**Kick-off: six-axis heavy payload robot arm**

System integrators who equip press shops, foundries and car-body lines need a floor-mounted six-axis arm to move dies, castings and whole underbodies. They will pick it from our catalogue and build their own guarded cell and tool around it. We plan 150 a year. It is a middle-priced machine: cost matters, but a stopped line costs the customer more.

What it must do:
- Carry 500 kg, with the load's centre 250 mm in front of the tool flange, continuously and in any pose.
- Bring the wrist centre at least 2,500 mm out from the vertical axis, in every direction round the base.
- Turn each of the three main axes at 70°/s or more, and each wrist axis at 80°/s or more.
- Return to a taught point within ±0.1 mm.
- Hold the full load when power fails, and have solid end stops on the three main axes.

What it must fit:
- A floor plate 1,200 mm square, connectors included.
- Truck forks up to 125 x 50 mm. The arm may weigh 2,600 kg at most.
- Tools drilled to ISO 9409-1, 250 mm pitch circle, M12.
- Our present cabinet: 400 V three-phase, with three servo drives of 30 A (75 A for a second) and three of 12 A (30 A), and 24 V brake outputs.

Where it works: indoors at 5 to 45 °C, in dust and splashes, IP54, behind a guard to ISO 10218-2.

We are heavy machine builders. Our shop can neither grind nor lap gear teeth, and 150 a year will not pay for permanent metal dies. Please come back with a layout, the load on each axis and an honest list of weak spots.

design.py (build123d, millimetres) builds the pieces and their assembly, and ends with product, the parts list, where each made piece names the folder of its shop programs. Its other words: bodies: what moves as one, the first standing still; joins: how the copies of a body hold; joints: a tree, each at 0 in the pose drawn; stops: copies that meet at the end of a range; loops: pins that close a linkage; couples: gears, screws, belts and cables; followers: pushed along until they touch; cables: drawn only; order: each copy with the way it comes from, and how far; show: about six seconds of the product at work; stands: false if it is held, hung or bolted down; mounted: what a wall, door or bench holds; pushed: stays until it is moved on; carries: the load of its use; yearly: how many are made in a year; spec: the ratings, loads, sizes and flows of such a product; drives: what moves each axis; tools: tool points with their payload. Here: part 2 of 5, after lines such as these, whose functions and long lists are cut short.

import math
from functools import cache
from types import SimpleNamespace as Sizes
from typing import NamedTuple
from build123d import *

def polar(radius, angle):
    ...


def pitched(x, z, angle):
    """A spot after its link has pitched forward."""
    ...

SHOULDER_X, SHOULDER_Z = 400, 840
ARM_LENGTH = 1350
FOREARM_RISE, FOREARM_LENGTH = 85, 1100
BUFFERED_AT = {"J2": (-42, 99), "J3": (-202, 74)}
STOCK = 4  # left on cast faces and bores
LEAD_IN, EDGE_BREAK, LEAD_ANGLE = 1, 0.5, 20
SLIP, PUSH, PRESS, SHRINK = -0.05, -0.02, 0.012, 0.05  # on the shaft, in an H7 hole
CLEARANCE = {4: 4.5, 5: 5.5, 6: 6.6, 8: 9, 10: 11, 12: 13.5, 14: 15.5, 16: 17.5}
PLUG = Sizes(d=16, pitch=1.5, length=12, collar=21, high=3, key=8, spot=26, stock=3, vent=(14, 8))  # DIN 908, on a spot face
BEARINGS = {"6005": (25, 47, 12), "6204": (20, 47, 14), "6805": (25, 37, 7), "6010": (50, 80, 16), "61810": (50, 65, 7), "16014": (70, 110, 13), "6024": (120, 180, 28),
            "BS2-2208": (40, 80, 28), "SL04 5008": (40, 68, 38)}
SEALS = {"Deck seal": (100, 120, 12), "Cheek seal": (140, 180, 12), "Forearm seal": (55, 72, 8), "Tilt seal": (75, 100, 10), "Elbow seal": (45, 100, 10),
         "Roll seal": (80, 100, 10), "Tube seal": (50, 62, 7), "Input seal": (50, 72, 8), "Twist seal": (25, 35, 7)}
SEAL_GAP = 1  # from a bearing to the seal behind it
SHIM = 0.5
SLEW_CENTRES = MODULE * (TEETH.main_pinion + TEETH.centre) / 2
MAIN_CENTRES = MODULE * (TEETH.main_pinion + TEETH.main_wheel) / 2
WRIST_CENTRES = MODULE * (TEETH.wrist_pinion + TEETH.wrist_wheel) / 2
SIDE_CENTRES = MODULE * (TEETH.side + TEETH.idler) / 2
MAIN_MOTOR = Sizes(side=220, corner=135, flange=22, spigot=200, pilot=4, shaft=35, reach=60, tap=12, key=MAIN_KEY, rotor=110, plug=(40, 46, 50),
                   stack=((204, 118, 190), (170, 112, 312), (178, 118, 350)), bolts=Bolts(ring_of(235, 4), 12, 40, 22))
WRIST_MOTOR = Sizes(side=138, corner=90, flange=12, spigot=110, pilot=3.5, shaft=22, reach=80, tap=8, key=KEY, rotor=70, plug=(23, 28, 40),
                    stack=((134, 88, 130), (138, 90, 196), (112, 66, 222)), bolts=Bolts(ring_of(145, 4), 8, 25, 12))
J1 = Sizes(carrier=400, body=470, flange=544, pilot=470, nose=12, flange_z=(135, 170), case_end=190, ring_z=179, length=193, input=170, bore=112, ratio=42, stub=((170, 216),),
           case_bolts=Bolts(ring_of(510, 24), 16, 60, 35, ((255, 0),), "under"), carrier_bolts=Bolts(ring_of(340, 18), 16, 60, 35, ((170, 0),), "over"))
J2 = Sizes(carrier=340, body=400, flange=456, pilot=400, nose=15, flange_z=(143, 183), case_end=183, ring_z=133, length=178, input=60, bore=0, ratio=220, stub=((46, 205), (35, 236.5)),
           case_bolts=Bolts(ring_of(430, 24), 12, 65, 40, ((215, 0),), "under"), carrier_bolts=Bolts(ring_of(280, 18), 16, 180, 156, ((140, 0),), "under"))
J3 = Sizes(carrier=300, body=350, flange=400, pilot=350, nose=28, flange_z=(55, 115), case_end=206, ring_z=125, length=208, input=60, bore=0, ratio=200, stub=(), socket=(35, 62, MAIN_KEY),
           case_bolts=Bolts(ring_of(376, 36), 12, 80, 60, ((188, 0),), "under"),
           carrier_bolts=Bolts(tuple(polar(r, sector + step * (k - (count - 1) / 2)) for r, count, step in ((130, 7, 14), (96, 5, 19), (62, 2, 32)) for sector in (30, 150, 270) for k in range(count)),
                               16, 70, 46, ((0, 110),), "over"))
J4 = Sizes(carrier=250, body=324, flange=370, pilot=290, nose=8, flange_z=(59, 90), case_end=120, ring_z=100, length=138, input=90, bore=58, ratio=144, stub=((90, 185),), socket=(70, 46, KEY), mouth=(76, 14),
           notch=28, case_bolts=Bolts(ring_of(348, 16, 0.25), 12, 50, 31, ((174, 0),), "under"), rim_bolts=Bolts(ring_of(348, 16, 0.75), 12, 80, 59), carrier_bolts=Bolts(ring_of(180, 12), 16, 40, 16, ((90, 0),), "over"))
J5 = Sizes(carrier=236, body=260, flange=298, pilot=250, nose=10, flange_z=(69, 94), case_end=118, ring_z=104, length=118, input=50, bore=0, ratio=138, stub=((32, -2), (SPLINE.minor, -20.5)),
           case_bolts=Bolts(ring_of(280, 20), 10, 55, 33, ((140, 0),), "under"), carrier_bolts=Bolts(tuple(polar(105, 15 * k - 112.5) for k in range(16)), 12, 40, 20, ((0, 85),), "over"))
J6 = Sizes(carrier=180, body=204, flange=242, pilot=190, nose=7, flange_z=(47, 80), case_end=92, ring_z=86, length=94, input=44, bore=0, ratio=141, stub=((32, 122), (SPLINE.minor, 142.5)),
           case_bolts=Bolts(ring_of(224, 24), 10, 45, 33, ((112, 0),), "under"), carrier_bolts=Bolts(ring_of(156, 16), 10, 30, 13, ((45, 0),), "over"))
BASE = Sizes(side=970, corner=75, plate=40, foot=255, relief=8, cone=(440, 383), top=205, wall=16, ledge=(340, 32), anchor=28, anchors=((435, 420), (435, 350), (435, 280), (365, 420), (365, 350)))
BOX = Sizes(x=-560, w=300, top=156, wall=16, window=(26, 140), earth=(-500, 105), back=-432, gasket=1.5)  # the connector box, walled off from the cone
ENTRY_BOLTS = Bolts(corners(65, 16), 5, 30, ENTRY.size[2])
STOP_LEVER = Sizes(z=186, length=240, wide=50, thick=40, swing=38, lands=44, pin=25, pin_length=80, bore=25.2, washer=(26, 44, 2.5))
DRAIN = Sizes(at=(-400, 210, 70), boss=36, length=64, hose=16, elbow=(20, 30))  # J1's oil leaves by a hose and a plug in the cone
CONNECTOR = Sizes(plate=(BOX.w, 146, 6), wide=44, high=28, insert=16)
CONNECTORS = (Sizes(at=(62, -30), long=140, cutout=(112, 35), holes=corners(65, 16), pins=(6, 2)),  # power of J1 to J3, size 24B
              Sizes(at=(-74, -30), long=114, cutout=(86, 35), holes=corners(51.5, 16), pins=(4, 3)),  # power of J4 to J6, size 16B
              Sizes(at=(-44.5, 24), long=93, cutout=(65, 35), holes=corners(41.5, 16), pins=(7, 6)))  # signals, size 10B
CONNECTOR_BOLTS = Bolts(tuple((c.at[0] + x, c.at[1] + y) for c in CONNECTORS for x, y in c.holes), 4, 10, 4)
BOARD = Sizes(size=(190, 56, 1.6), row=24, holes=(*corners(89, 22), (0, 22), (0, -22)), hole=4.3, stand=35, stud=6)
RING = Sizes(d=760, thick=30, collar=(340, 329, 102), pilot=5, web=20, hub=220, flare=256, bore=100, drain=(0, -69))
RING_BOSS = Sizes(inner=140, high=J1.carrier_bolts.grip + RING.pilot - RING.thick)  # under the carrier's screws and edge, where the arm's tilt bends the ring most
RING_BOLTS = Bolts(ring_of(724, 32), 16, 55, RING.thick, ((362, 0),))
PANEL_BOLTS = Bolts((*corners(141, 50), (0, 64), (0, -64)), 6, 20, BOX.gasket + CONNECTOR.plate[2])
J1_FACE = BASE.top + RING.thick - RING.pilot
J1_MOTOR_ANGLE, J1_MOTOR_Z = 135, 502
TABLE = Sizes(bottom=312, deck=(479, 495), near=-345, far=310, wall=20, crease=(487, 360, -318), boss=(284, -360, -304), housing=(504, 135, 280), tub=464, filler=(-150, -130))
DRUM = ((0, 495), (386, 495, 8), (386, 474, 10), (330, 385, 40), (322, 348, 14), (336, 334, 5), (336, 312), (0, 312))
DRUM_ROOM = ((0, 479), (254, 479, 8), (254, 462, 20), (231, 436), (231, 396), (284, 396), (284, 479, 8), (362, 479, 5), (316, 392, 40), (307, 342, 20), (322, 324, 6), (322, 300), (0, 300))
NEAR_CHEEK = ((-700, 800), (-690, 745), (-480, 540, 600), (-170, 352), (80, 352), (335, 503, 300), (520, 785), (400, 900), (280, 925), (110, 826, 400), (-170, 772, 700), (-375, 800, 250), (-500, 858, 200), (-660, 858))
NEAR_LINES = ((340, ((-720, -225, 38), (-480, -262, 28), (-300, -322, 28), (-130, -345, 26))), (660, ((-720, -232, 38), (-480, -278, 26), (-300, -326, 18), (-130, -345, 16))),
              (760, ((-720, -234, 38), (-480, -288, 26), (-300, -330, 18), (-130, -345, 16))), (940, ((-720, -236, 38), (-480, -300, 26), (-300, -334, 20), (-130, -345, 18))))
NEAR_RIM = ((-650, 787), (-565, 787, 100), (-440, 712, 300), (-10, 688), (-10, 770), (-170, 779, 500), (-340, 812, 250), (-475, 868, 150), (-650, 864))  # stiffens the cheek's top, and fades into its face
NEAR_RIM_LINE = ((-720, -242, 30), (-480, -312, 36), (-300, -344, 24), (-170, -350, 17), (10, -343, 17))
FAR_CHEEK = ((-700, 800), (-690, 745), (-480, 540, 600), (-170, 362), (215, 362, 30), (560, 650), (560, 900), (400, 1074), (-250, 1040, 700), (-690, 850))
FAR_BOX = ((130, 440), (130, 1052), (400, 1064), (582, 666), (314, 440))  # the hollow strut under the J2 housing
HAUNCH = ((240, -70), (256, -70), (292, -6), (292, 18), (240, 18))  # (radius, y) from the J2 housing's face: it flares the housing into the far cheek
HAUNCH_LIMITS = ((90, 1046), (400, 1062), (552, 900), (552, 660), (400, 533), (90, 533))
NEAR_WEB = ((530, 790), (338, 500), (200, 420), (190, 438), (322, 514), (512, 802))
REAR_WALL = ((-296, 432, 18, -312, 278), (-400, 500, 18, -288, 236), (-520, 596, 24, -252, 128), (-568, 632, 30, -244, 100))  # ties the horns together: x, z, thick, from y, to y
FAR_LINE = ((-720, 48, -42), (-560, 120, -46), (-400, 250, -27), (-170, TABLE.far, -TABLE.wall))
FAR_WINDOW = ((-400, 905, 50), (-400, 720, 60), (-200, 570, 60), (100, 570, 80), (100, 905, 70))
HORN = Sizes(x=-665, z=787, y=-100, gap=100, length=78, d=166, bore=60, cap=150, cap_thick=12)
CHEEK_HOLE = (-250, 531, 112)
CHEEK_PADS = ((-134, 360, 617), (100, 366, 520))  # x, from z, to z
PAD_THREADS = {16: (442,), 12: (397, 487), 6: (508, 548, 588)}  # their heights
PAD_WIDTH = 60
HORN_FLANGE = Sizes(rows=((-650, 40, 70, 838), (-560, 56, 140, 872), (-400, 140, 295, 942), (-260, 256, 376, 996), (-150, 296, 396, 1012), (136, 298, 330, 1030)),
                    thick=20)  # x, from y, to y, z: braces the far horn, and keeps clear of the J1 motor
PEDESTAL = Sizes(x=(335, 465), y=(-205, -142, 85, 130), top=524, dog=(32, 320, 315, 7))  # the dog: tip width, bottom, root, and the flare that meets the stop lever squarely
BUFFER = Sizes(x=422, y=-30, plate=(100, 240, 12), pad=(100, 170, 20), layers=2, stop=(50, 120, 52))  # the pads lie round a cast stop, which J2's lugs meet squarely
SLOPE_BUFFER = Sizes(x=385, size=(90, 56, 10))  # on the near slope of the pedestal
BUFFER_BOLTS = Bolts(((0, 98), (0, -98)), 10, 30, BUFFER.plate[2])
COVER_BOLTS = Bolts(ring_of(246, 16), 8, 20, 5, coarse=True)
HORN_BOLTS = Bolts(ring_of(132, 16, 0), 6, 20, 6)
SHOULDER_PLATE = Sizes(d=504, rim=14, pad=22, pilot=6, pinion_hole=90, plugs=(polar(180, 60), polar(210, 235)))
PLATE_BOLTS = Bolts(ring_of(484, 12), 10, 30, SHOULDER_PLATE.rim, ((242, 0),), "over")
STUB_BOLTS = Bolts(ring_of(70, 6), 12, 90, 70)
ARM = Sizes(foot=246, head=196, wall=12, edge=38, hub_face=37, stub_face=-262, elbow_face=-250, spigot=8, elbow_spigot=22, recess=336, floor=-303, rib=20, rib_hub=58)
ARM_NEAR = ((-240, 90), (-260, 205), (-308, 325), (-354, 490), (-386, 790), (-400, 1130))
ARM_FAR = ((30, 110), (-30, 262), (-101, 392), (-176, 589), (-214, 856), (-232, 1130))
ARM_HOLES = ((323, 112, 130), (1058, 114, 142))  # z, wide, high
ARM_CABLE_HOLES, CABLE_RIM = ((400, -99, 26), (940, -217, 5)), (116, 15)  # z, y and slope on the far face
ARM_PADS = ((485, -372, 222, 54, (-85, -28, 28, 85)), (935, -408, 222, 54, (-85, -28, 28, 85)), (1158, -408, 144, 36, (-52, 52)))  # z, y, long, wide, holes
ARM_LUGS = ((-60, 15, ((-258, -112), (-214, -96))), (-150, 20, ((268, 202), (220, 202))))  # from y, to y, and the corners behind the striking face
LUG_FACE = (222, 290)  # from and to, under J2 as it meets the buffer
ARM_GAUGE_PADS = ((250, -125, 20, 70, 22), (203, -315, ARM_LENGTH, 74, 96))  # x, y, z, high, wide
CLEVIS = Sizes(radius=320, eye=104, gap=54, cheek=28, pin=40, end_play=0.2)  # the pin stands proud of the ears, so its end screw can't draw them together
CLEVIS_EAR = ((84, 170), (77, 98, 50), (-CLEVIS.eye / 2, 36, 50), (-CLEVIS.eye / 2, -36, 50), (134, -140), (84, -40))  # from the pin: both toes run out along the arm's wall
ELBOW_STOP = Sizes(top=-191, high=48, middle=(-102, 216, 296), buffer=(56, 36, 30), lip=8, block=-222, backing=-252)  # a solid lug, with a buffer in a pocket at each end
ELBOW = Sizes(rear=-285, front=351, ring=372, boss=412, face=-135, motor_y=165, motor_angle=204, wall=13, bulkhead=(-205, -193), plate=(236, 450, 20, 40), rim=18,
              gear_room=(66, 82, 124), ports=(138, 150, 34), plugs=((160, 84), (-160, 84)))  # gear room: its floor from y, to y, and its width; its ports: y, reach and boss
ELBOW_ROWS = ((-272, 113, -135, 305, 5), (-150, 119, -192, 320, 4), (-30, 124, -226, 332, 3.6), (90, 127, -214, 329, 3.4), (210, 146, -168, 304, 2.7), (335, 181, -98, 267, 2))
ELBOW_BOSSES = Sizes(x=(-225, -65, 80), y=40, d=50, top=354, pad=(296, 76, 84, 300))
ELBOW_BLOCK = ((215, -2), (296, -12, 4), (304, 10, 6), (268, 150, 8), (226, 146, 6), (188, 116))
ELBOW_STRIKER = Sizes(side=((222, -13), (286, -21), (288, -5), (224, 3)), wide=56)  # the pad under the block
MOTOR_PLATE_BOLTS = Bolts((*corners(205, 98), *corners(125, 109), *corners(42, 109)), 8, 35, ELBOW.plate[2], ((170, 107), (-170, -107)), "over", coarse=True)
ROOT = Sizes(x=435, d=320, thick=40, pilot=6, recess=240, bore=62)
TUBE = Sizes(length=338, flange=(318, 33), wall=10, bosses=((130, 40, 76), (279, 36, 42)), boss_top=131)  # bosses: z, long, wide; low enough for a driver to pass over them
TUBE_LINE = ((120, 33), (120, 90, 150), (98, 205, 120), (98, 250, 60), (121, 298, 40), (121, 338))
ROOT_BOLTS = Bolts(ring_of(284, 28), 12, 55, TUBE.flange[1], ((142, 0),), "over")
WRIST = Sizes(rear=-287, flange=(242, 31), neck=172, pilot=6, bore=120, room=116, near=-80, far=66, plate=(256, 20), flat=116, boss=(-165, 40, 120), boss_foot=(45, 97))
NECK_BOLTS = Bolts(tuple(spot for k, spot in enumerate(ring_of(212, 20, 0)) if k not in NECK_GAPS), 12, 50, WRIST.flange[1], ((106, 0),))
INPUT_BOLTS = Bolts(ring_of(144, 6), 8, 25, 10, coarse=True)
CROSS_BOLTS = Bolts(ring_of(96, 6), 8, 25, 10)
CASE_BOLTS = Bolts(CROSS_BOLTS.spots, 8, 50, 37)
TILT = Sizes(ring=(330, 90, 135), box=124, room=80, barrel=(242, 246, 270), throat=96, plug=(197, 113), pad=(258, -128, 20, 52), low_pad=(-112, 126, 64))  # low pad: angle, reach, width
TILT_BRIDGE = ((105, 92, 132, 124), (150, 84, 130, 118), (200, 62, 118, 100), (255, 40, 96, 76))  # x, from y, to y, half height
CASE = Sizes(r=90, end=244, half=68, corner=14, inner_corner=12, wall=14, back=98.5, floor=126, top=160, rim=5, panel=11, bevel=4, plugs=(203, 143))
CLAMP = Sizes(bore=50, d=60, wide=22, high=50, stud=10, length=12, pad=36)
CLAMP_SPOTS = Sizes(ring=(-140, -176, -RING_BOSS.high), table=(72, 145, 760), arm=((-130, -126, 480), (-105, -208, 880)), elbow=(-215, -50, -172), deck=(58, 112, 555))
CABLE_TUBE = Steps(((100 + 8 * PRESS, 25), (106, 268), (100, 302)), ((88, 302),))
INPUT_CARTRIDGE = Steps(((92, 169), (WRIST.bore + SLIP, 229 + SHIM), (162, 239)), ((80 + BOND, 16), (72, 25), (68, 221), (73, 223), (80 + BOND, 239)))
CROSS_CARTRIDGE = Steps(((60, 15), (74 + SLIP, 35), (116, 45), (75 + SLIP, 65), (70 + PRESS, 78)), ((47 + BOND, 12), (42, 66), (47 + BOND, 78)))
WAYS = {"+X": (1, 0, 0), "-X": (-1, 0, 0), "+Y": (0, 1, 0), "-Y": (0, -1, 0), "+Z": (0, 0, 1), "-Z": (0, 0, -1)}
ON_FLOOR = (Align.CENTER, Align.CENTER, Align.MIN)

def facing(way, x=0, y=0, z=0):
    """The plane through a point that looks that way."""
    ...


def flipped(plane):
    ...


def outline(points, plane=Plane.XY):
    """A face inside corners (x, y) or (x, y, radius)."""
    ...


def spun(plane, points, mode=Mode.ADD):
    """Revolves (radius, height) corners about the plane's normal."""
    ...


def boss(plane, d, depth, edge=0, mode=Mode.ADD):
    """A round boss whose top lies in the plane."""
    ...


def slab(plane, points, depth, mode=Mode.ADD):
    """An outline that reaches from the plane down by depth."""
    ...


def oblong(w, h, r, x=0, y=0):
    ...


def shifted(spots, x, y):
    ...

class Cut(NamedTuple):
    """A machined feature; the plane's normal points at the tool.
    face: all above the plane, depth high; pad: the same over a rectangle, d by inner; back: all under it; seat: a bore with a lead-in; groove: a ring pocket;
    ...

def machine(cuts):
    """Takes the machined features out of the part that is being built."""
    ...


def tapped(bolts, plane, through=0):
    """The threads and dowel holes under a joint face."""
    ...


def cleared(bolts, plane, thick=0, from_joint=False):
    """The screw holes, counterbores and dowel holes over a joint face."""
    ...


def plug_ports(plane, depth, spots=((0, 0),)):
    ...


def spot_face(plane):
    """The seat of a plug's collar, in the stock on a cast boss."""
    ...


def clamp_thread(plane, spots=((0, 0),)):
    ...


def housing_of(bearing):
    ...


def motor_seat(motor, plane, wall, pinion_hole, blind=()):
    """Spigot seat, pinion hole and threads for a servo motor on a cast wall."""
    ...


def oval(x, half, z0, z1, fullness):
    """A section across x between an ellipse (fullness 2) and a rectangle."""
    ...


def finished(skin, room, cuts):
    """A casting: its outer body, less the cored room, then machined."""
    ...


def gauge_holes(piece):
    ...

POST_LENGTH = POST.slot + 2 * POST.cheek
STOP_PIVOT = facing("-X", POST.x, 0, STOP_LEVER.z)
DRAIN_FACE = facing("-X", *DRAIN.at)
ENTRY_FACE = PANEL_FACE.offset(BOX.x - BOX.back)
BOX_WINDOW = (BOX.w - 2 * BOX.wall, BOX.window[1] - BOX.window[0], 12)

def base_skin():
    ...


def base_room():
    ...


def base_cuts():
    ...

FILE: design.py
def base_cross_holes():
    return [Cut("gauge", STOP_PIVOT.offset(POST_LENGTH / 2), STOP_LEVER.pin, STOP_LEVER.pin_length + 1), plug_ports(DRAIN_FACE, DRAIN.length), *tapped(ENTRY_BOLTS, ENTRY_FACE)]


def make_base():
    return finished(base_skin(), base_room(), base_cuts() + base_cross_holes())


@cache
def slew_ring_skin():
    with BuildPart() as skin:
        (outer, inner, high), top, low, sole = RING.collar, RING.thick + STOCK, -RING.pilot - STOCK, -RING_BOSS.high - STOCK
        spun(Plane.XY, ((0, -STOCK), (RING_BOSS.inner, -STOCK), (RING_BOSS.inner + RING_BOSS.high, sole), (RING.hub, sole), (RING.flare, -STOCK, 30),
                        (inner - 14, -STOCK), (inner - 10, low), (outer + STOCK, low), (outer + STOCK + 1, -STOCK), (RING.d / 2 + 0.4, -STOCK), (RING.d / 2 - 0.4, top),
                        (outer + 1, top), (outer - 1, high, 4), (inner, high, 4), (inner - 3, RING.web, 8), (RING.flare, RING.web, 30), (RING.hub, top), (0, top)))
    return skin.part


@cache
def slew_ring_room():
    with BuildPart() as room:
        boss(facing("+Z", z=RING.thick + STOCK), RING.bore - 2 * STOCK, RING.thick + 2 * STOCK)
    return room.part


def slew_ring_cuts():
    top, seat, under = facing("+Z", z=RING.thick), facing("+Z", z=RING.thick - RING.pilot), facing("-Z")
    return [Cut("face", under.offset(RING.pilot), 700, inner=620), Cut("face", under, RING.d + 4, RING.pilot + 1, inner=2 * BASE.ledge[0] + 6 * SLIP),
            Cut("face", under.offset(RING_BOSS.high), RING.hub + RING.flare, inner=2 * RING_BOSS.inner), Cut("face", under, 2 * (RING_BOSS.inner - STOCK), inner=84),
            Cut("face", top, RING.d + 4, inner=2 * RING.collar[0] + 8), Cut("face", top, RING.hub + RING.flare, inner=84), Cut("seat", top, J1.carrier, RING.pilot),
            Cut("seat", seat, RING.bore, RING.thick - RING.pilot + 1), *cleared(RING_BOLTS, Plane.XY, from_joint=True), *cleared(J1.carrier_bolts, flipped(seat)),
            plug_ports(under, RING.thick - RING.pilot, (RING.drain,)), clamp_thread(facing("-Z", *CLAMP_SPOTS.ring))]


def make_slew_ring():
    return finished(slew_ring_skin(), slew_ring_room(), slew_ring_cuts() + gauge_holes("Slew ring"))


def cheek_band(line, z):
    """A level section of a cheek: it sweeps out from the horn and runs on straight."""
    edges, ends = [], []
    for inner in (False, True):
        points = [Vector(x, y + inner * thick, z) for x, y, thick in line]
        front = Vector(SHOULDER_X + 300, points[-1].Y, z)
        edges += [Edge.make_spline(points, [(points[1] - points[0]).normalized(), Vector(1, 0, 0)]), Edge.make_line(points[-1], front)]
        ends.append((points[0], front))
    return Face(Wire([*edges, *(Edge.make_line(a, b) for a, b in zip(*ends))]))


def cheek(points, lines, window=None):
    with BuildPart() as plate:
        loft([cheek_band(line, z) for z, line in lines])
        slab(facing("-Y", y=-400), points, 800, Mode.INTERSECT)
        if window:
            slab(facing("-Y", y=-400), window, 800, Mode.SUBTRACT)
        broad = [face for face in plate.faces() if abs(face.normal_at().Y) > 0.3]
        fillet([edge for edge in plate.edges() if sum(edge in face.edges() for face in broad) == 1], 7)
    return plate.part


J1_MOTOR = Plane((*polar(SLEW_CENTRES, J1_MOTOR_ANGLE), J1_MOTOR_Z), polar(1, J1_MOTOR_ANGLE), WAYS["+Z"])
COVER_FACE = facing("-Y", SHOULDER_X, TABLE.boss[1], SHOULDER_Z)
PLATE_FACE = facing("+Y", SHOULDER_X, TABLE.housing[2], SHOULDER_Z)
HORN_FACES = [facing(way, HORN.x, HORN.y, HORN.z).offset(HORN.gap + HORN.length) for way in ("-Y", "+Y")]
BUFFER_FACE = facing("+Z", BUFFER.x, BUFFER.y, PEDESTAL.top)
SLOPE_RUN, SLOPE_RISE = PEDESTAL.y[1] - PEDESTAL.y[0], PEDESTAL.top - TABLE.deck[1] + 2
SLOPE_FACE = Plane((SLOPE_BUFFER.x, PEDESTAL.y[1] - SLOPE_RUN / 2, PEDESTAL.top - SLOPE_RISE / 2), WAYS["+X"], (0, -SLOPE_RISE, SLOPE_RUN))
FILLER_FACE = facing("+Z", *TABLE.filler, TABLE.deck[1] - 2)


@cache
def far_haunch():
    with BuildPart() as haunch:
        spun(PLATE_FACE, HAUNCH)
        slab(facing("-Y"), HAUNCH_LIMITS, TABLE.far, Mode.INTERSECT)
    return haunch.part


@cache
def turntable_skin():
    with BuildPart() as skin:
        spun(Plane.XY, DRUM)
        slab(facing("+Z", z=600), oblong(1000, TABLE.far - TABLE.near - 20, 0, y=(TABLE.far + TABLE.near) / 2), 600 - 350, Mode.INTERSECT)
        add(cheek(NEAR_CHEEK, NEAR_LINES))
        add(cheek(NEAR_RIM, ((660, NEAR_RIM_LINE), (900, NEAR_RIM_LINE))))
        add(cheek(FAR_CHEEK, ((340, FAR_LINE), (1100, FAR_LINE)), FAR_WINDOW))
        crease, low, tucked = TABLE.crease
        slab(Plane.YZ.offset(500), ((TABLE.near - 1, crease + 5), (tucked + 2, low - 10), (-400, low - 10), (-400, crease + 5)), 1000, Mode.SUBTRACT)
        spun(Plane.XY, ((0, 362), (316, 362), (322, 346, 14), *DRUM[-3:]))
        slab(facing("-Y", y=TABLE.near + 12), NEAR_WEB, 27)
        slab(facing("-Y", y=TABLE.housing[1] + 10), FAR_BOX, TABLE.far - TABLE.housing[1] - 20)
        slab(facing("-Y", *CLAMP_SPOTS.table), oblong(100, 50, 12, 26), 24)
        loft([outline(((y0, z), (y1, z), (y1, z + thick), (y0, z + thick)), Plane.YZ.offset(x)) for x, z, thick, y0, y1 in REAR_WALL])
        loft([outline(((y0, z), (y1, z), (y1, z + HORN_FLANGE.thick), (y0, z + HORN_FLANGE.thick)), Plane.YZ.offset(x)) for x, y0, y1, z in HORN_FLANGE.rows], ruled=True)
        boss(COVER_FACE.offset(STOCK), TABLE.boss[0], TABLE.boss[2] - TABLE.boss[1] + STOCK, 8)
        r, deep = TABLE.housing[0] / 2, TABLE.housing[1] - TABLE.housing[2]
        spun(PLATE_FACE, ((0, STOCK), (r, STOCK), (r + 2, deep, 8), (0, deep)))
        add(far_haunch())
        spun(PLATE_FACE, ((0, STOCK), (r + 5, STOCK), (r + 14, 40), (0, 40)), Mode.SUBTRACT)
        boss(J1_MOTOR.offset(STOCK), 2 * MAIN_MOTOR.corner, 20)
        boss(facing("+Z", z=J1_MOTOR_Z + STOCK), 150, 20)
        boss(facing("+Z", *CLAMP_SPOTS.deck), CLAMP.pad, 66, 4)
        for face in HORN_FACES:
            spun(face, ((0, STOCK), (HORN.d / 2, STOCK, 8), (HORN.d / 2, -HORN.length, 6), (0, -HORN.length)))
        for x, z0, z1 in CHEEK_PADS:
            slab(facing("-Y", x, TABLE.boss[1], (z0 + z1) / 2), oblong(PAD_WIDTH, z1 - z0, PAD_WIDTH / 2 - 1), 36)
            slab(facing("-Y", x, TABLE.boss[1] + 6, z0 + 58), oblong(PAD_WIDTH - 8, 104, PAD_WIDTH / 2 - 5), 84)
        (x0, x1), (y0, y1, y2, y3), (wide, bottom, root, flare) = PEDESTAL.x, PEDESTAL.y, PEDESTAL.dog
        slab(Plane.YZ.offset(x1), ((y0, TABLE.deck[0] - 3), (y3, TABLE.deck[0] - 3), (y3, TABLE.deck[1] - 2), (y2, PEDESTAL.top), (y1, PEDESTAL.top), (y0, TABLE.deck[1] - 2)), x1 - x0 + 20)
        slab(BUFFER_FACE.offset(BUFFER.stop[2]), oblong(*BUFFER.stop[:2], 10), BUFFER.stop[2] + 2)
        half = wide / 2 + (x1 - 2 - root) * math.tan(math.radians(flare))
        slab(facing("+Z", z=TABLE.deck[0]), ((root, -half), (x1 - 2, -wide / 2, 3), (x1 - 2, wide / 2, 3), (root, half)), TABLE.deck[0] - bottom)
    return skin.part


@cache
def turntable_room():
    with BuildPart() as room:
        spun(Plane.XY, DRUM_ROOM)
        slab(facing("+Z", z=600), oblong(1000, 2 * (TABLE.far - TABLE.wall) + 18, 0, y=-9), 400, Mode.INTERSECT)
        with BuildPart():  # the strut is open toward the rear
            slab(facing("-Y", y=TABLE.housing[1] + 26), ((120, TABLE.deck[1]), (120, 1036), (396, 1048), (556, 666), (353, TABLE.deck[1])), TABLE.far - TABLE.wall - TABLE.housing[1] - 26)
            boss(PLATE_FACE.offset(20), TABLE.housing[0] + 6, 200, mode=Mode.SUBTRACT)
            spun(PLATE_FACE, HAUNCH, Mode.SUBTRACT)
        boss(facing("+Z", z=520), 120 - 2 * STOCK, 60)
        boss(J1_MOTOR.offset(10), SHOULDER_PLATE.pinion_hole - 2 * STOCK, 50)
        boss(COVER_FACE.offset(10), 180 - 2 * STOCK, 80)
        floor = ARM.hub_face + J2.flange_z[0] - TABLE.housing[2] + STOCK
        spun(PLATE_FACE, ((0, 10), (TABLE.tub / 2 - STOCK, 10), (TABLE.tub / 2 - STOCK, -8), (TABLE.tub / 2, -14), (TABLE.tub / 2, floor), (J2.body / 2 - STOCK, floor), (J2.body / 2 - STOCK, -160), (0, -160)))
        boss(HORN_FACES[0].offset(10), HORN.bore - 2 * STOCK, 2 * (HORN.gap + HORN.length + 10))
        boss(facing("-Y", CHEEK_HOLE[0], -360, CHEEK_HOLE[1]), CHEEK_HOLE[2], 82)
    return room.part


def turntable_cuts():
    under, deck = facing("-Z", z=J1_FACE + J1.flange_z[1]), facing("+Z", z=J1_MOTOR_Z)
    shoulder = facing("+Y", SHOULDER_X, ARM.hub_face + J2.flange_z[0], SHOULDER_Z)
    cuts = [Cut("face", under, 560, inner=450), Cut("seat", under, J1.pilot, 24), *tapped(J1.case_bolts, under),
            Cut("face", deck, 154), *motor_seat(MAIN_MOTOR, J1_MOTOR, J1_MOTOR_Z - TABLE.deck[0], SHOULDER_PLATE.pinion_hole, (0, 3)), Cut("seat", deck, 120, 12),
            *tapped(BUFFER_BOLTS, BUFFER_FACE),
            Cut("face", PLATE_FACE, TABLE.housing[0] + 6, inner=450), Cut("seat", PLATE_FACE, TABLE.tub, 16), *tapped(PLATE_BOLTS, PLATE_FACE),
            Cut("face", shoulder, J2.flange + 4, inner=380), Cut("seat", shoulder, J2.body, 46), *tapped(J2.case_bolts, shoulder),
            Cut("face", COVER_FACE, TABLE.boss[0] + 4, inner=160), Cut("seat", COVER_FACE, housing_of("6024"), 54), *tapped(COVER_BOLTS, COVER_FACE),
            *(Cut("tap", facing("-Y", y=TABLE.boss[1]), d, d + 4, tuple((x, z) for x, _, top in CHEEK_PADS for z in heights if z < top - PAD_WIDTH / 3)) for d, heights in PAD_THREADS.items()),
            Cut("tap", facing("+Y", *CLAMP_SPOTS.table).offset(24), CLAMP.stud, 24, through=True), clamp_thread(facing("+Z", *CLAMP_SPOTS.deck)),
            Cut("sink", FILLER_FACE.offset(2), 26, 2), plug_ports(FILLER_FACE, TABLE.deck[1] - 2 - TABLE.deck[0])]
    for face in HORN_FACES:
        cuts += [Cut("face", face, HORN.d - 4, 40), Cut("seat", face, HORN.bore, HORN.length + 1), *tapped(HORN_BOLTS, face)]
    return cuts


def make_turntable():
    return finished(turntable_skin(), turntable_room(), turntable_cuts() + gauge_holes("Turntable"))


PLATE_MOTOR = Plane((0, MAIN_CENTRES, SHOULDER_PLATE.pad), (0, 1, 0), WAYS["+Z"])


@cache
def shoulder_plate_skin():
    with BuildPart() as skin:
        s = SHOULDER_PLATE
        spun(Plane.XY, ((0, 0), (TABLE.tub / 2 - 12, 0, 3), (TABLE.tub / 2 - 10, -s.pilot), (TABLE.tub / 2 + STOCK, -s.pilot), (TABLE.tub / 2 + STOCK + 1, -STOCK), (s.d / 2, -STOCK),
                        (s.d / 2 - 0.5, s.rim + STOCK), (0, s.rim + STOCK)))
        spun(PLATE_MOTOR, ((0, STOCK), (MAIN_MOTOR.corner, STOCK), (MAIN_MOTOR.corner + 2, -s.rim), (0, -s.rim)))
    return skin.part


@cache
def shoulder_plate_room():
    with BuildPart() as room:
        boss(PLATE_MOTOR.offset(STOCK), SHOULDER_PLATE.pinion_hole - 2 * STOCK, SHOULDER_PLATE.pad + STOCK)
    return room.part


def shoulder_plate_cuts():
    s = SHOULDER_PLATE
    rim = facing("+Z", z=s.rim)
    plugs = tuple((x, -y) for x, y in s.plugs)
    return [Cut("face", facing("-Z"), s.d + 4, s.pilot + 1, inner=TABLE.tub + 2 * SLIP), Cut("face", rim, s.d + 4, inner=456),
            *motor_seat(MAIN_MOTOR, PLATE_MOTOR, s.pad, s.pinion_hole), Cut("drill", facing("+Z", z=s.pad - MAIN_MOTOR.pilot - 1), 24, s.pad - MAIN_MOTOR.pilot),
            *cleared(PLATE_BOLTS, Plane.XY), Cut("sink", rim.offset(STOCK), 26, STOCK, plugs), plug_ports(rim, s.rim, plugs)]


def make_shoulder_plate():
    return finished(shoulder_plate_skin(), shoulder_plate_room(), shoulder_plate_cuts())


BALANCER_SLOPE = math.degrees(math.atan2(SHOULDER_Z - HORN.z, SHOULDER_X - HORN.x))
CLEVIS_X, CLEVIS_Z = polar(-CLEVIS.radius, BALANCER_SLOPE)
ARM_CABLE_FACES = [Plane((0, y, z), (1, 0, 0), (0, *polar(1, slope))) for z, y, slope in ARM_CABLE_HOLES]


def elbow_buffer_face(a, b, angle):
    """The face of a buffer on the lower arm, which the side of the elbow's block from a to b meets at that angle."""
    (x0, z0), (x1, z1) = pitched(*a[:2], angle), pitched(*b[:2], angle)
    return Plane(((x0 + x1) / 2, ELBOW_STOP.top - ELBOW_STOP.buffer[1] / 2, ARM_LENGTH + (z0 + z1) / 2), (x1 - x0, 0, z1 - z0), (z0 - z1, 0, x1 - x0))


ELBOW_BUFFER_FACES = [elbow_buffer_face(*ELBOW_BLOCK[-2:], BUFFERED_AT["J3"][0]), elbow_buffer_face(*ELBOW_STRIKER.side[:2], BUFFERED_AT["J3"][1])]


def arm_beam(inset):
    """The cranked beam of the lower arm, inset from its outside."""
    with BuildPart() as beam:
        foot, head = ARM.foot - inset, ARM.head - inset
        lean = math.degrees(math.asin((foot - head) / ARM_LENGTH))
        (x0, z0), (x1, z1) = polar(foot, lean), polar(head, lean)
        with BuildSketch(Plane.XZ):
            with BuildLine():
                ThreePointArc((-x0, z0), (0, -foot), (x0, z0))
                Line((x0, z0), (x1, ARM_LENGTH + z1))
                ThreePointArc((x1, ARM_LENGTH + z1), (0, ARM_LENGTH + head), (-x1, ARM_LENGTH + z1))
                Line((-x1, ARM_LENGTH + z1), (-x0, z0))
            make_face()
        extrude(amount=450, both=True)
        with BuildSketch(Plane.YZ):
            with BuildLine():
                near, far = [(y + inset, z) for y, z in ARM_NEAR], [(y - inset, z) for y, z in ARM_FAR]
                for line in (near, far):
                    Spline(*line, tangents=((0, 1), (0, 1)))
                for k, z in ((0, -300), (-1, ARM_LENGTH + 300)):
                    Polyline(near[k], (near[k][0], z), (far[k][0], z), far[k])
            make_face()
        extrude(amount=300, both=True, mode=Mode.INTERSECT)
        for way, radius in ((-1, ARM.edge - 12), (1, ARM.edge)):
            broad = [face for face in beam.faces() if face.normal_at().Y * way > 0.8]
            fillet([edge for edge in beam.edges() if sum(edge in face.edges() for face in broad) == 1], radius - inset)
    return beam.part


@cache
def lower_arm_skin():
    with BuildPart() as skin:
        add(arm_beam(0))
        boss(facing("+Y", y=ARM.hub_face + ARM.spigot + STOCK), J2.carrier + 36, 70)
        boss(facing("-Y", y=ARM.stub_face - STOCK), 250, 40, 8)
        boss(facing("+Y", y=ARM.elbow_face + ARM.elbow_spigot + STOCK, z=ARM_LENGTH), J3.carrier + 30, 30)
        for z, y, long, wide, _ in ARM_PADS:
            with BuildSketch(facing("-Y", y=y, z=z)):
                SlotOverall(long, wide)
            extrude(amount=-26 if z < 600 else -20)
        for (y0, y1, back), angle in zip(ARM_LUGS, BUFFERED_AT["J2"]):
            reach = BUFFER.x - SHOULDER_X + math.copysign(BUFFER.pad[0] / 2, angle)
            slab(facing("-Y", y=y0), [(*corner, 4) for corner in (*(pitched(reach, -depth, -angle) for depth in LUG_FACE), *back)], y1 - y0)
        for x, y, z, high, wide in ARM_GAUGE_PADS:
            slab(facing("+X", x, y, z), oblong(high, wide, 5), 16)
        for side in (-1, 1):
            y = HORN.y + side * (CLEVIS.gap + CLEVIS.cheek + STOCK) / 2 - (CLEVIS.cheek + STOCK) / 2
            slab(facing("-Y", CLEVIS_X, y, CLEVIS_Z), CLEVIS_EAR, CLEVIS.cheek + STOCK)
        (wide, high, thick), lip, (angle, inner, outer) = ELBOW_STOP.buffer, ELBOW_STOP.lip, ELBOW_STOP.middle
        top = facing("-Y", y=ELBOW_STOP.top - ELBOW_STOP.high, z=ARM_LENGTH)
        rear, front = ([tuple(top.to_local_coords(face.from_local_coords((side * (wide / 2 + lip), 0, lip - thick))))[:2] for side in (-1, 1)] for face in ELBOW_BUFFER_FACES)
        slab(top, (*rear, polar(inner, angle), *front, (*polar(outer, angle), 150)), ELBOW_STOP.high)
        for face in ELBOW_BUFFER_FACES:
            slab(face, oblong(wide + 2, high + 2, 0), thick, Mode.SUBTRACT)
        for face in ARM_CABLE_FACES:
            boss(face, *CABLE_RIM, 2)
        for spot in CLAMP_SPOTS.arm:
            boss(facing("+Y", *spot), CLAMP.pad, 30, 4)
    return skin.part


@cache
def lower_arm_room():
    with BuildPart() as room:
        add(arm_beam(ARM.wall))
        boss(facing("-Y", y=-450, z=ARM_LENGTH), 2 * ARM.head - 16, 300, mode=Mode.SUBTRACT)
        spun(facing("-Y", y=ARM.hub_face - 38), ((110, -60), (110, 0, 8), (172, 0, 8), (172, -60)), Mode.SUBTRACT)
        boss(facing("+Y", y=ARM.stub_face + 44), 130, 40, 8, Mode.SUBTRACT)
        slab(facing("-Y", y=ELBOW_STOP.backing, z=ARM_LENGTH), oblong(210, 240, 30, -48, -205), 32, Mode.SUBTRACT)  # ties the stop to the solid head
        for spot in CLAMP_SPOTS.arm:
            boss(facing("-Y", *spot).offset(38), CLAMP.pad, 38, 6, Mode.SUBTRACT)
        for z, wide, high in ARM_HOLES:
            with BuildSketch(facing("-Y", y=-420, z=z)):
                Ellipse(wide / 2, high / 2)
            extrude(amount=-180 if z < 600 else -90)
        boss(facing("-Y", y=ARM.elbow_face + STOCK, z=ARM_LENGTH), J3.carrier - 2 * STOCK, 30)
        boss(facing("-Y", y=ARM.hub_face + STOCK), J2.carrier - 2 * STOCK, 16)
        for face in ARM_CABLE_FACES:
            boss(face.offset(10), CABLE_TUBE.inside[0][0], 50)
        with BuildSketch(facing("-Y", y=ARM.floor, z=ARM_LENGTH)) as recess:
            Circle(ARM.recess / 2)
            Circle(ARM.rib_hub / 2, mode=Mode.SUBTRACT)
            with PolarLocations(ARM.recess / 4, 3, 90):
                Rectangle(ARM.recess / 2 + 10, ARM.rib, mode=Mode.SUBTRACT)
            fillet(recess.vertices(), 12)
        extrude(amount=130)
    return room.part

def lower_arm_cuts():
    hub, stub = facing("+Y", y=ARM.hub_face), facing("-Y", y=ARM.stub_face)
    elbow = facing("+Y", y=ARM.elbow_face, z=ARM_LENGTH)
    clevis = [facing(way, CLEVIS_X, HORN.y, CLEVIS_Z).offset(CLEVIS.gap / 2 + CLEVIS.cheek) for way in ("+Y", "-Y")]
    return [Cut("face", hub.offset(ARM.spigot), J2.carrier + 66), Cut("seat", hub.offset(ARM.spigot), J2.carrier, ARM.spigot), *tapped(J2.carrier_bolts, hub),
            Cut("face", elbow.offset(ARM.elbow_spigot), J3.carrier + 34), Cut("seat", elbow.offset(ARM.elbow_spigot), J3.carrier, ARM.elbow_spigot),
            *cleared(J3.carrier_bolts, flipped(elbow), ARM.elbow_face - ARM.floor, from_joint=True),
            Cut("face", stub, 254), Cut("seat", stub, 100, 7), *tapped(STUB_BOLTS, stub.offset(-7)),
            *(Cut("face", face, 60) for face in clevis), Cut("seat", clevis[0], CLEVIS.pin, CLEVIS.gap + 2 * CLEVIS.cheek + 1),
            *(Cut("tap", facing("-Y", y=y, z=z), 10, 12, tuple((x, 0) for x in holes)) for z, y, _, _, holes in ARM_PADS),
            Cut("tap", facing("-Y", y=ARM_NEAR[-1][0], z=ARM_LENGTH), 12, 20), *(clamp_thread(facing("+Y", *spot)) for spot in CLAMP_SPOTS.arm)]


def make_lower_arm():
    return finished(lower_arm_skin(), lower_arm_room(), lower_arm_cuts() + gauge_holes("Lower arm"))


J3_MOTOR = Plane((polar(MAIN_CENTRES, ELBOW.motor_angle)[0], ELBOW.motor_y, polar(MAIN_CENTRES, ELBOW.motor_angle)[1]),
                 (polar(1, ELBOW.motor_angle)[0], 0, polar(1, ELBOW.motor_angle)[1]), WAYS["+Y"])
J3_MOTOR_SEAT = facing("+Y", *J3_MOTOR.origin)
ELBOW_SEAL_FACE = facing("-Y", y=ELBOW.gear_room[0])
ELBOW_PORTS = [facing(way, J3_MOTOR.origin.X, ELBOW.ports[0], J3_MOTOR.origin.Z).offset(ELBOW.ports[1]) for way in ("+Z", "-Z")]
ELBOW_REAR = facing("-X", ELBOW.rear, 0, FOREARM_RISE)
ELBOW_PAD = facing("+Z", ELBOW_BOSSES.pad[0] - 14, 0, ELBOW_BOSSES.pad[3])


@cache
def elbow_housing_skin():
    with BuildPart() as skin:
        loft([oval(*row) for row in ELBOW_ROWS])
        wide, high, _, corner = ELBOW.plate
        slab(ELBOW_REAR.offset(STOCK), oblong(high, wide, corner), 34)
        spun(facing("+X", ELBOW.front, 0, FOREARM_RISE), ((0, STOCK), (ELBOW.ring / 2, STOCK), (ELBOW.ring / 2, -38, 20), (ELBOW.ring / 2 - 36, -90), (0, -90)))
        spun(facing("-Y", y=ELBOW.face), ((0, STOCK), (ELBOW.boss / 2, STOCK), (ELBOW.boss / 2, -44, 20), (ELBOW.boss / 2 - 30, -90), (0, -90)))
        spun(J3_MOTOR_SEAT, ((0, STOCK), (MAIN_MOTOR.corner + 3, STOCK), (MAIN_MOTOR.corner + 8, -100), (0, -100)))
        with BuildPart() as pads:
            with BuildSketch(facing("+Z", z=ELBOW_BOSSES.top)), Locations([(x, 0) for x in ELBOW_BOSSES.x]):
                SlotCenterToCenter(2 * ELBOW_BOSSES.y, ELBOW_BOSSES.d, rotation=90)
            extrude(amount=-52)
            fillet(pads.edges().group_by(Axis.Z)[-1], 4)
        x, long, wide, top = ELBOW_BOSSES.pad
        slab(facing("+Z", x, 0, top + STOCK), oblong(long, wide, 10), 50)
        slab(facing("-Y", y=ELBOW_STOP.block), ELBOW_BLOCK, 105)
        slab(facing("-Y", y=ELBOW_STOP.block + 2), ELBOW_STRIKER.side, ELBOW_STRIKER.wide)
        for face in ELBOW_PORTS:
            boss(face.offset(PLUG.stock), ELBOW.ports[2], 30 + PLUG.stock, 3)
        boss(facing("-Z", *CLAMP_SPOTS.elbow), CLAMP.pad, 34, 4)
    return skin.part


@cache
def elbow_housing_room():
    with BuildPart() as room:
        loft([oval(x, half - ELBOW.wall, z0 + ELBOW.wall, z1 - ELBOW.wall, n) for x, half, z0, z1, n in ELBOW_ROWS])
        slab(facing("+X", ELBOW.front - 44), oblong(900, 900, 0), ELBOW.front - 44 - ELBOW.rear - 30, Mode.INTERSECT)
        wide, high, _, corner = ELBOW.plate
        slab(ELBOW_REAR.offset(STOCK), oblong(high - 2 * ELBOW.rim, wide - 2 * ELBOW.rim, corner + 22), 80)
        spun(facing("-Y", y=ELBOW.face), ((0, 30), (ELBOW.boss / 2, 30), (ELBOW.boss / 2, -36), (0, -36)), Mode.SUBTRACT)
        boss(facing("-Y", y=ELBOW.face - STOCK), J3.pilot - 2 * STOCK, 70)
        boss(facing("+X", ELBOW.front + STOCK, 0, FOREARM_RISE), J4.pilot - 2 * STOCK, 70)
        roof, (outside, inside, wide) = J3_MOTOR.offset(-23), ELBOW.gear_room
        boss(roof, 2 * MAIN_MOTOR.corner - 20, 80, 4)
        boss(ELBOW_PORTS[0], ELBOW.ports[2], 2 * ELBOW.ports[1], mode=Mode.SUBTRACT)
        for grow, y, mode in ((2 * ELBOW.wall, outside, Mode.SUBTRACT), (0, inside, Mode.ADD)):  # J3's spur pair has an oil room of its own
            with BuildSketch(roof) as pocket, Locations((-MAIN_CENTRES / 2, 0)):
                SlotCenterToCenter(MAIN_CENTRES, wide + grow)
            extrude(pocket.sketch, y - roof.origin.Y, mode=mode)
        boss(ELBOW_SEAL_FACE.offset(STOCK), wide + 6, STOCK + 1, mode=Mode.SUBTRACT)
        boss(ELBOW_SEAL_FACE.offset(STOCK + 1), SEALS["Elbow seal"][1] - 2 * STOCK, 30)
        with BuildPart(mode=Mode.SUBTRACT):  # the bulkhead that carries the roll tube
            bulkhead = facing("-X", ELBOW.bulkhead[0], 0, FOREARM_RISE)
            slab(bulkhead, oblong(700, 400, 0), ELBOW.bulkhead[1] - ELBOW.bulkhead[0])
            boss(bulkhead.offset(10 + STOCK), 140, 32)
            boss(bulkhead.offset(20), SEALS["Roll seal"][1] - 2 * STOCK, 50, mode=Mode.SUBTRACT)
    return room.part


def elbow_housing_cuts():
    side, front = facing("-Y", y=ELBOW.face), facing("+X", ELBOW.front, 0, FOREARM_RISE)
    bearing = facing("-X", ELBOW.bulkhead[0] - 10, 0, FOREARM_RISE)
    return [Cut("face", side, ELBOW.boss + 4, 14, inner=330), Cut("seat", side, J3.pilot, J3.case_end - J3.flange_z[1] + 2), *tapped(J3.case_bolts, side),
            Cut("face", ELBOW_SEAL_FACE, ELBOW.gear_room[2] + 10, inner=84), Cut("seat", ELBOW_SEAL_FACE, *SEALS["Elbow seal"][1:]),
            *motor_seat(MAIN_MOTOR, J3_MOTOR_SEAT, 23, SHOULDER_PLATE.pinion_hole), Cut("seat", facing("+Y", y=ELBOW.motor_y - MAIN_MOTOR.pilot - 1), housing_of("6005"), 19),
            Cut("face", front, ELBOW.ring + 4, inner=270), Cut("seat", front, J4.pilot, 46), *tapped(J4.case_bolts, front), *tapped(J4.rim_bolts, front),
            Cut("pad", ELBOW_REAR, ELBOW.plate[1] + 4, inner=ELBOW.plate[0] + 4), *tapped(MOTOR_PLATE_BOLTS, ELBOW_REAR), Cut("face", bearing, 144, inner=84), Cut("seat", bearing, housing_of("16014"), 13),
            Cut("seat", bearing.offset(-BEARINGS["16014"][2]), SEALS["Roll seal"][1], SEALS["Roll seal"][2] + SEAL_GAP), *map(spot_face, ELBOW_PORTS),
            Cut("tap", facing("+Z", z=ELBOW_BOSSES.top), 12, 18, tuple((x, s * ELBOW_BOSSES.y) for x in ELBOW_BOSSES.x for s in (1, -1))),
            Cut("pad", ELBOW_PAD, ELBOW_BOSSES.pad[1] + 2, spots=((14, 0),), inner=ELBOW_BOSSES.pad[2] + 4), plug_ports(ELBOW_PAD, 42), clamp_thread(facing("-Z", *CLAMP_SPOTS.elbow))]


def elbow_cross_holes():
    """Filler and drain of J3's spur pair, and the gauge holes."""
    return [*(plug_ports(face, ELBOW.ports[1] - SHOULDER_PLATE.pinion_hole / 2 + 1) for face in ELBOW_PORTS), *gauge_holes("Elbow housing")]


def make_elbow_housing():
    return finished(elbow_housing_skin(), elbow_housing_room(), elbow_housing_cuts() + elbow_cross_holes())


@cache
def root_ring_skin():
    with BuildPart() as skin:
        spun(Plane.XY, ((0, -STOCK), (ROOT.d / 2 + 0.5, -STOCK), (ROOT.d / 2 - 0.5, ROOT.thick + STOCK), (0, ROOT.thick + STOCK)))
    return skin.part


@cache
def root_ring_room():
    with BuildPart() as room:
        boss(facing("+Z", z=ROOT.thick + STOCK), ROOT.bore, ROOT.thick + 2 * STOCK)
    return room.part


def root_ring_cuts():
    front, back = facing("+Z", z=ROOT.thick), facing("-Z")
    web = ROOT.thick - 2 * ROOT.pilot
    return [Cut("face", back, ROOT.d + 4, inner=50), Cut("seat", back, J4.carrier, ROOT.pilot), Cut("face", front, ROOT.d + 4, inner=50), Cut("seat", front, ROOT.recess, ROOT.pilot),
            Cut("seat", front.offset(-ROOT.pilot), 72, 8), *cleared(J4.carrier_bolts, facing("+Z", z=ROOT.pilot), web), *tapped(ROOT_BOLTS, front)]


def make_root_ring():
    return finished(root_ring_skin(), root_ring_room(), root_ring_cuts() + gauge_holes("Root ring"))


@cache
def forearm_tube_skin():
    with BuildPart() as skin:
        r, thick = TUBE.flange[0] / 2, TUBE.flange[1] + STOCK
        spun(Plane.XY, ((0, -5), (r, -5), (r, thick), (TUBE_LINE[0][0], thick, 5), *TUBE_LINE[1:-1], (TUBE_LINE[-1][0], TUBE.length + STOCK), (0, TUBE.length + STOCK)))
        for z, long, wide in TUBE.bosses:
            with BuildPart() as lug:
                slab(facing("+X", TUBE.boss_top, 0, z), oblong(long, wide, long / 2 - 1), 36)
                fillet(lug.edges().group_by(Axis.X)[-1], 3)
    return skin.part


@cache
def forearm_tube_room():
    with BuildPart() as room:
        mouth = WRIST.neck / 2 - STOCK
        spun(Plane.XY, ((0, -5), (TUBE_LINE[0][0] - TUBE.wall, -5), *((r - TUBE.wall, z, blend) for r, z, blend in TUBE_LINE[1:3]), (TUBE_LINE[3][0] - TUBE.wall, TUBE.length - 34),
                        (mouth, TUBE.length - 24), (mouth, TUBE.length + STOCK), (0, TUBE.length + STOCK)))
    return room.part


def forearm_tube_cuts():
    front = facing("+Z", z=TUBE.length)
    return [Cut("face", facing("-Z"), TUBE.flange[0] + 4, 6, inner=ROOT.recess + 2 * SLIP), Cut("back", facing("-Z", z=TUBE.flange[1]), TUBE.flange[0] + 4, 6, inner=256),
            *cleared(ROOT_BOLTS, Plane.XY, from_joint=True), Cut("face", front, 246, inner=156), Cut("seat", front, WRIST.neck, 34), *tapped(NECK_BOLTS, front),
            *(Cut("tap", facing("+X", TUBE.boss_top, 0, z), 12, 18) for z, _, _ in TUBE.bosses)]


def make_forearm_tube():
    return finished(forearm_tube_skin(), forearm_tube_room(), forearm_tube_cuts())


NECK_FACE = facing("+X", WRIST.rear)
CROSS_FACES = [facing("-Y", x, WRIST.near) for x in (0, 2 * SIDE_CENTRES)]
WRIST_PLUG_FACES = [facing("-Z", WRIST.boss[0], 0, PLUG.stock - WRIST.boss[2]), facing("+Y", *TILT.plug)]


@cache
def wrist_body_skin():
    with BuildPart() as skin:
        r, (flange, thick), low = WRIST.neck / 2, WRIST.flange, -WRIST.pilot - STOCK
        spun(NECK_FACE, ((0, low), (r + STOCK, low), (r + STOCK, -STOCK), (flange / 2, -STOCK), (flange / 2, thick + STOCK), (r, thick + STOCK, 6), (r, r - 6 - WRIST.rear, 64), (0, r - 6 - WRIST.rear)))
        plate, under = WRIST.plate[0] / 2, -WRIST.plate[1] - STOCK
        spun(facing("+Y", y=WRIST.far), ((0, 5 + STOCK), (plate, 5 + STOCK), (plate, under), (0, under)))
        slab(facing("-X", WRIST.flat), oblong(200, 200, 0), 20, Mode.SUBTRACT)  # lets the tilt housing pass
        boss(CROSS_FACES[0].offset(STOCK), CROSS_CARTRIDGE.outside[2][0], 60)
        boss(facing("-Y", y=WRIST.far + 5 + STOCK), J5.body + 10, 30, mode=Mode.SUBTRACT)
        x, d, top = WRIST.boss
        for way in ("+Z", "-Z"):
            boss(facing(way, x).offset(top), d, 44, 4)
            boss(facing(way, x).offset(WRIST.boss_foot[1]), WRIST.boss_foot[0], 20, 2)
    return skin.part


@cache
def wrist_body_room():
    with BuildPart() as room:
        r, seat = WRIST.room / 2, WRIST.bore / 2 - STOCK
        spun(NECK_FACE, ((0, -WRIST.pilot - STOCK), (seat, -WRIST.pilot - STOCK), (seat, 80), (r + 14, 96, 10), (r + 14, 128, 10), (r, 150, 10), (r, r - WRIST.rear, 30), (0, r - WRIST.rear)))
        boss(facing("+Y", y=WRIST.far + 10), WRIST.room - 3, 60)
        boss(CROSS_FACES[0].offset(10), 74 - 2 * STOCK, 60)
    return room.part


def wrist_body_cuts():
    rear, far = flipped(NECK_FACE), facing("+Y", y=WRIST.far)
    return [Cut("face", rear.offset(WRIST.pilot), 190, inner=104), Cut("face", rear, WRIST.flange[0] + 4, WRIST.pilot + 1, inner=WRIST.neck + 3 * SLIP),
            Cut("seat", rear.offset(WRIST.pilot), WRIST.bore, 92), *tapped(INPUT_BOLTS, rear.offset(WRIST.pilot)),
            Cut("back", rear.offset(-WRIST.flange[1]), WRIST.flange[0] + 4, 6, inner=188), *cleared(NECK_BOLTS, NECK_FACE, from_joint=True),
            Cut("face", far.offset(5), J5.body + 10, inner=104), Cut("seat", far.offset(5), J5.carrier, 5),
            Cut("back", far.offset(-WRIST.plate[1]), WRIST.plate[0] + 4, 6, inner=188, arc=240), *cleared(J5.carrier_bolts, flipped(far), from_joint=True),
            Cut("face", CROSS_FACES[0], 126, 8), Cut("seat", CROSS_FACES[0], 74, 38), *tapped(CROSS_BOLTS, CROSS_FACES[0]), spot_face(WRIST_PLUG_FACES[0]), plug_ports(WRIST_PLUG_FACES[0], 47)]


def make_wrist_body():
    return finished(wrist_body_skin(), wrist_body_room(), wrist_body_cuts() + gauge_holes("Wrist body"))


@cache
def tilt_housing_skin():
    with BuildPart() as skin:
        (d, y0, y1), (barrel, x0, x1) = TILT.ring, TILT.barrel
        spun(facing("+X"), ((0, x1 + STOCK), (barrel / 2, x1 + STOCK), (barrel / 2, x0 - 6, 14), (TILT.box / 2 - 4, x0 - 50), (0, x0 - 50)))
        slab(facing("+Y", y=WRIST.near - STOCK), oblong(2 * x0, 400, 0), 60, Mode.SUBTRACT)
        spun(CROSS_FACES[1], ((0, STOCK), (TILT.box / 2, STOCK), (TILT.box / 2, WRIST.near - 92, 20), (0, WRIST.near - 92)))
        spun(facing("+Y"), ((0, y1 + STOCK), (d / 2, y1 + STOCK, 10), (d / 2, y0, 8), (0, y0)))
        loft([outline(oblong(b - a, 2 * half, 18, (a + b) / 2), Plane.YZ.offset(x)) for x, a, b, half in TILT_BRIDGE])
        slab(facing("-Y", *TILT.pad[:2]), oblong(*TILT.pad[2:], 3), 14)
        angle, reach, wide = TILT.low_pad
        slab(Plane((TILT.pad[0], *polar(reach, angle)), WAYS["+X"], (0, *polar(1, angle))), oblong(TILT.pad[2], wide, 3), 14)
    return skin.part


@cache
def tilt_housing_room():
    with BuildPart() as room:
        boss(facing("+Y", y=TILT.ring[2] + STOCK), J5.body - 2 * STOCK, 70)
        r, seat = TILT.room / 2, 74 / 2 - STOCK
        spun(CROSS_FACES[1], ((0, STOCK), (seat, STOCK), (seat, -24), (r, -30), (r, -100), (r - 12, -124), (r - 12, -160, 12), (0, -160)))
        slab(facing("+Y", 202, TILT.ring[1]), oblong(62, 86, 22), TILT.ring[1])
        boss(facing("+Y", y=TILT.ring[1]), J5.body + 8, TILT.ring[1] - WRIST.far + WRIST.plate[1] + 4)
        spun(facing("+X", TILT.barrel[2]), ((0, STOCK), (J6.pilot / 2 - STOCK, STOCK), (J6.pilot / 2 - STOCK, -12), (TILT.throat / 2 + 16, -12), (TILT.throat / 2 - 10, -50), (TILT.throat / 2 - 10, -86), (0, -86)))
    return room.part


def tilt_housing_cuts():
    ring, front = facing("+Y", y=TILT.ring[2]), facing("+X", TILT.barrel[2])
    return [Cut("face", ring, TILT.ring[0] + 4, inner=244), Cut("seat", ring, J5.body, 52), *tapped(J5.case_bolts, ring),
            Cut("face", front, TILT.barrel[0] + 4, inner=170), Cut("seat", front, J6.pilot, 16), *tapped(J6.case_bolts, front),
            Cut("face", CROSS_FACES[1], TILT.box + 4), Cut("seat", CROSS_FACES[1], 74, 30), *tapped(CASE_BOLTS, CROSS_FACES[1]),
            Cut("sink", WRIST_PLUG_FACES[1].offset(11), 26, 11), plug_ports(WRIST_PLUG_FACES[1], TILT.plug[1] - TILT.ring[1])]


def make_tilt_housing():
    return finished(tilt_housing_skin(), tilt_housing_room(), tilt_housing_cuts() + gauge_holes("Tilt housing"))


# ======== Pieces from plate and sheet
def connector_plate_cuts():
    face, thick = facing("+Z", z=CONNECTOR.plate[2]), CONNECTOR.plate[2]
    return [Cut("tap", face, CONNECTOR_BOLTS.d, thick, CONNECTOR_BOLTS.spots + shifted(BOARD.holes, 0, BOARD.row), through=True)]


def connector_plate_blank():
    with BuildSketch() as blank:
        RectangleRounded(*CONNECTOR.plate[:2], 6)
        for connector in CONNECTORS:
            with Locations(connector.at):
                RectangleRounded(*connector.cutout, 2, mode=Mode.SUBTRACT)  # panel cut-outs of bulkhead housings, sizes 24B, 16B and 10B
        with Locations(*PANEL_BOLTS.spots):
            Circle(CLEARANCE[PANEL_BOLTS.d] / 2, mode=Mode.SUBTRACT)
    return blank.sketch


def make_connector_plate():
    with BuildPart() as plate:
        extrude(connector_plate_blank(), CONNECTOR.plate[2])
        machine(connector_plate_cuts())
    return plate.part


def make_panel_gasket():
    with BuildPart() as gasket:
        with BuildSketch():
            RectangleRounded(*CONNECTOR.plate[:2], 6)
            RectangleRounded(*BOX_WINDOW, mode=Mode.SUBTRACT)
            with Locations(*PANEL_BOLTS.spots):
                Circle(CLEARANCE[PANEL_BOLTS.d] / 2, mode=Mode.SUBTRACT)
        extrude(amount=BOX.gasket)
    return gasket.part


def make_cartridge_shim():
    with BuildPart() as shim:
        with BuildSketch():
            Circle(INPUT_CARTRIDGE.outside[-1][0] / 2)
            Circle(WRIST.bore / 2 + LEAD_IN, mode=Mode.SUBTRACT)
            with Locations(*INPUT_BOLTS.spots):
                Circle(CLEARANCE[INPUT_BOLTS.d] / 2, mode=Mode.SUBTRACT)
        extrude(amount=SHIM)
    return shim.part


def make_encoder_board():
    with BuildPart() as board:
        Box(*BOARD.size, align=ON_FLOOR)
        with Locations(*BOARD.holes):
            Hole(BOARD.hole / 2)
    return board.part


def make_buffer_plate():
    with BuildPart() as plate:
        with BuildSketch():
            RectangleRounded(*BUFFER.plate[:2], 8)
            RectangleRounded(BUFFER.stop[0] + 8, BUFFER.stop[1] + 8, 12, mode=Mode.SUBTRACT)
            with Locations(*BUFFER_BOLTS.spots):
                Circle(CLEARANCE[BUFFER_BOLTS.d] / 2, mode=Mode.SUBTRACT)
        extrude(amount=BUFFER.plate[2])
    return plate.part


def make_buffer_pad():
    with BuildPart() as pad:
        with BuildSketch():
            RectangleRounded(*BUFFER.pad[:2], 30)
            RectangleRounded(BUFFER.stop[0] + 1, BUFFER.stop[1] + 1, 10, mode=Mode.SUBTRACT)
        extrude(amount=BUFFER.pad[2])
    return pad.part


def stop_lever_outline():
    with BuildSketch() as lever, Locations((STOP_LEVER.length / 2, 0)):
        SlotCenterToCenter(STOP_LEVER.length, STOP_LEVER.wide)
    return lever.sketch


def stop_lever_cuts():
    return [Cut("seat", facing("+Z", z=STOP_LEVER.thick), STOP_LEVER.bore, STOP_LEVER.thick)]


def make_stop_lever():
    with BuildPart() as lever:
        extrude(stop_lever_outline(), STOP_LEVER.thick)
        machine(stop_lever_cuts())
    return lever.part


MOTOR_PLATE_OUTLINE = oblong(ELBOW.plate[1], ELBOW.plate[0], ELBOW.plate[3])


def motor_plate_cuts():
    thick, pilot, (_, seal, lip) = ELBOW.plate[2], WRIST_MOTOR.pilot + 0.5, SEALS["Tube seal"]
    back, spots = facing("+Z", z=thick), tuple(spot for k in (-1, 0, 1) for spot in shifted(WRIST_MOTOR.bolts.spots, k * WRIST_CENTRES, 0))
    return [Cut("seat", back, WRIST_MOTOR.spigot, thick, ((WRIST_CENTRES, 0), (-WRIST_CENTRES, 0))), Cut("seat", back, WRIST_MOTOR.spigot, pilot),
            Cut("seat", back.offset(-pilot), seal, lip), Cut("drill", back.offset(-pilot - lip), seal - 4, thick - pilot - lip - BEARINGS["61810"][2]),
            Cut("tap", back, WRIST_MOTOR.bolts.d, thick, spots, through=True), *cleared(MOTOR_PLATE_BOLTS, Plane.XY), plug_ports(back, thick, ELBOW.plugs),
            Cut("seat", facing("-Z"), housing_of("61810"), BEARINGS["61810"][2])]


def make_motor_plate():
    with BuildPart() as plate:
        slab(facing("+Z", z=ELBOW.plate[2]), MOTOR_PLATE_OUTLINE, ELBOW.plate[2])
        machine(motor_plate_cuts())
    return plate.part


def case_outline(inset, corner, z):
    """The wrist's side case: round about J5, and tapering toward the flange."""
    r, end, half = CASE.r - inset, CASE.end - inset, CASE.half - inset
    x, y = polar(r, math.degrees(math.atan2(half, end) + math.acos(r / math.hypot(end, half))))
    with BuildSketch(Plane.XY.offset(z)) as side:
        with BuildLine():
            ThreePointArc((x, y), (-r, 0), (x, -y))
            FilletPolyline((x, -y), (end, -half), (end, half), (x, y), radius=corner)
        make_face()
    return side.sketch
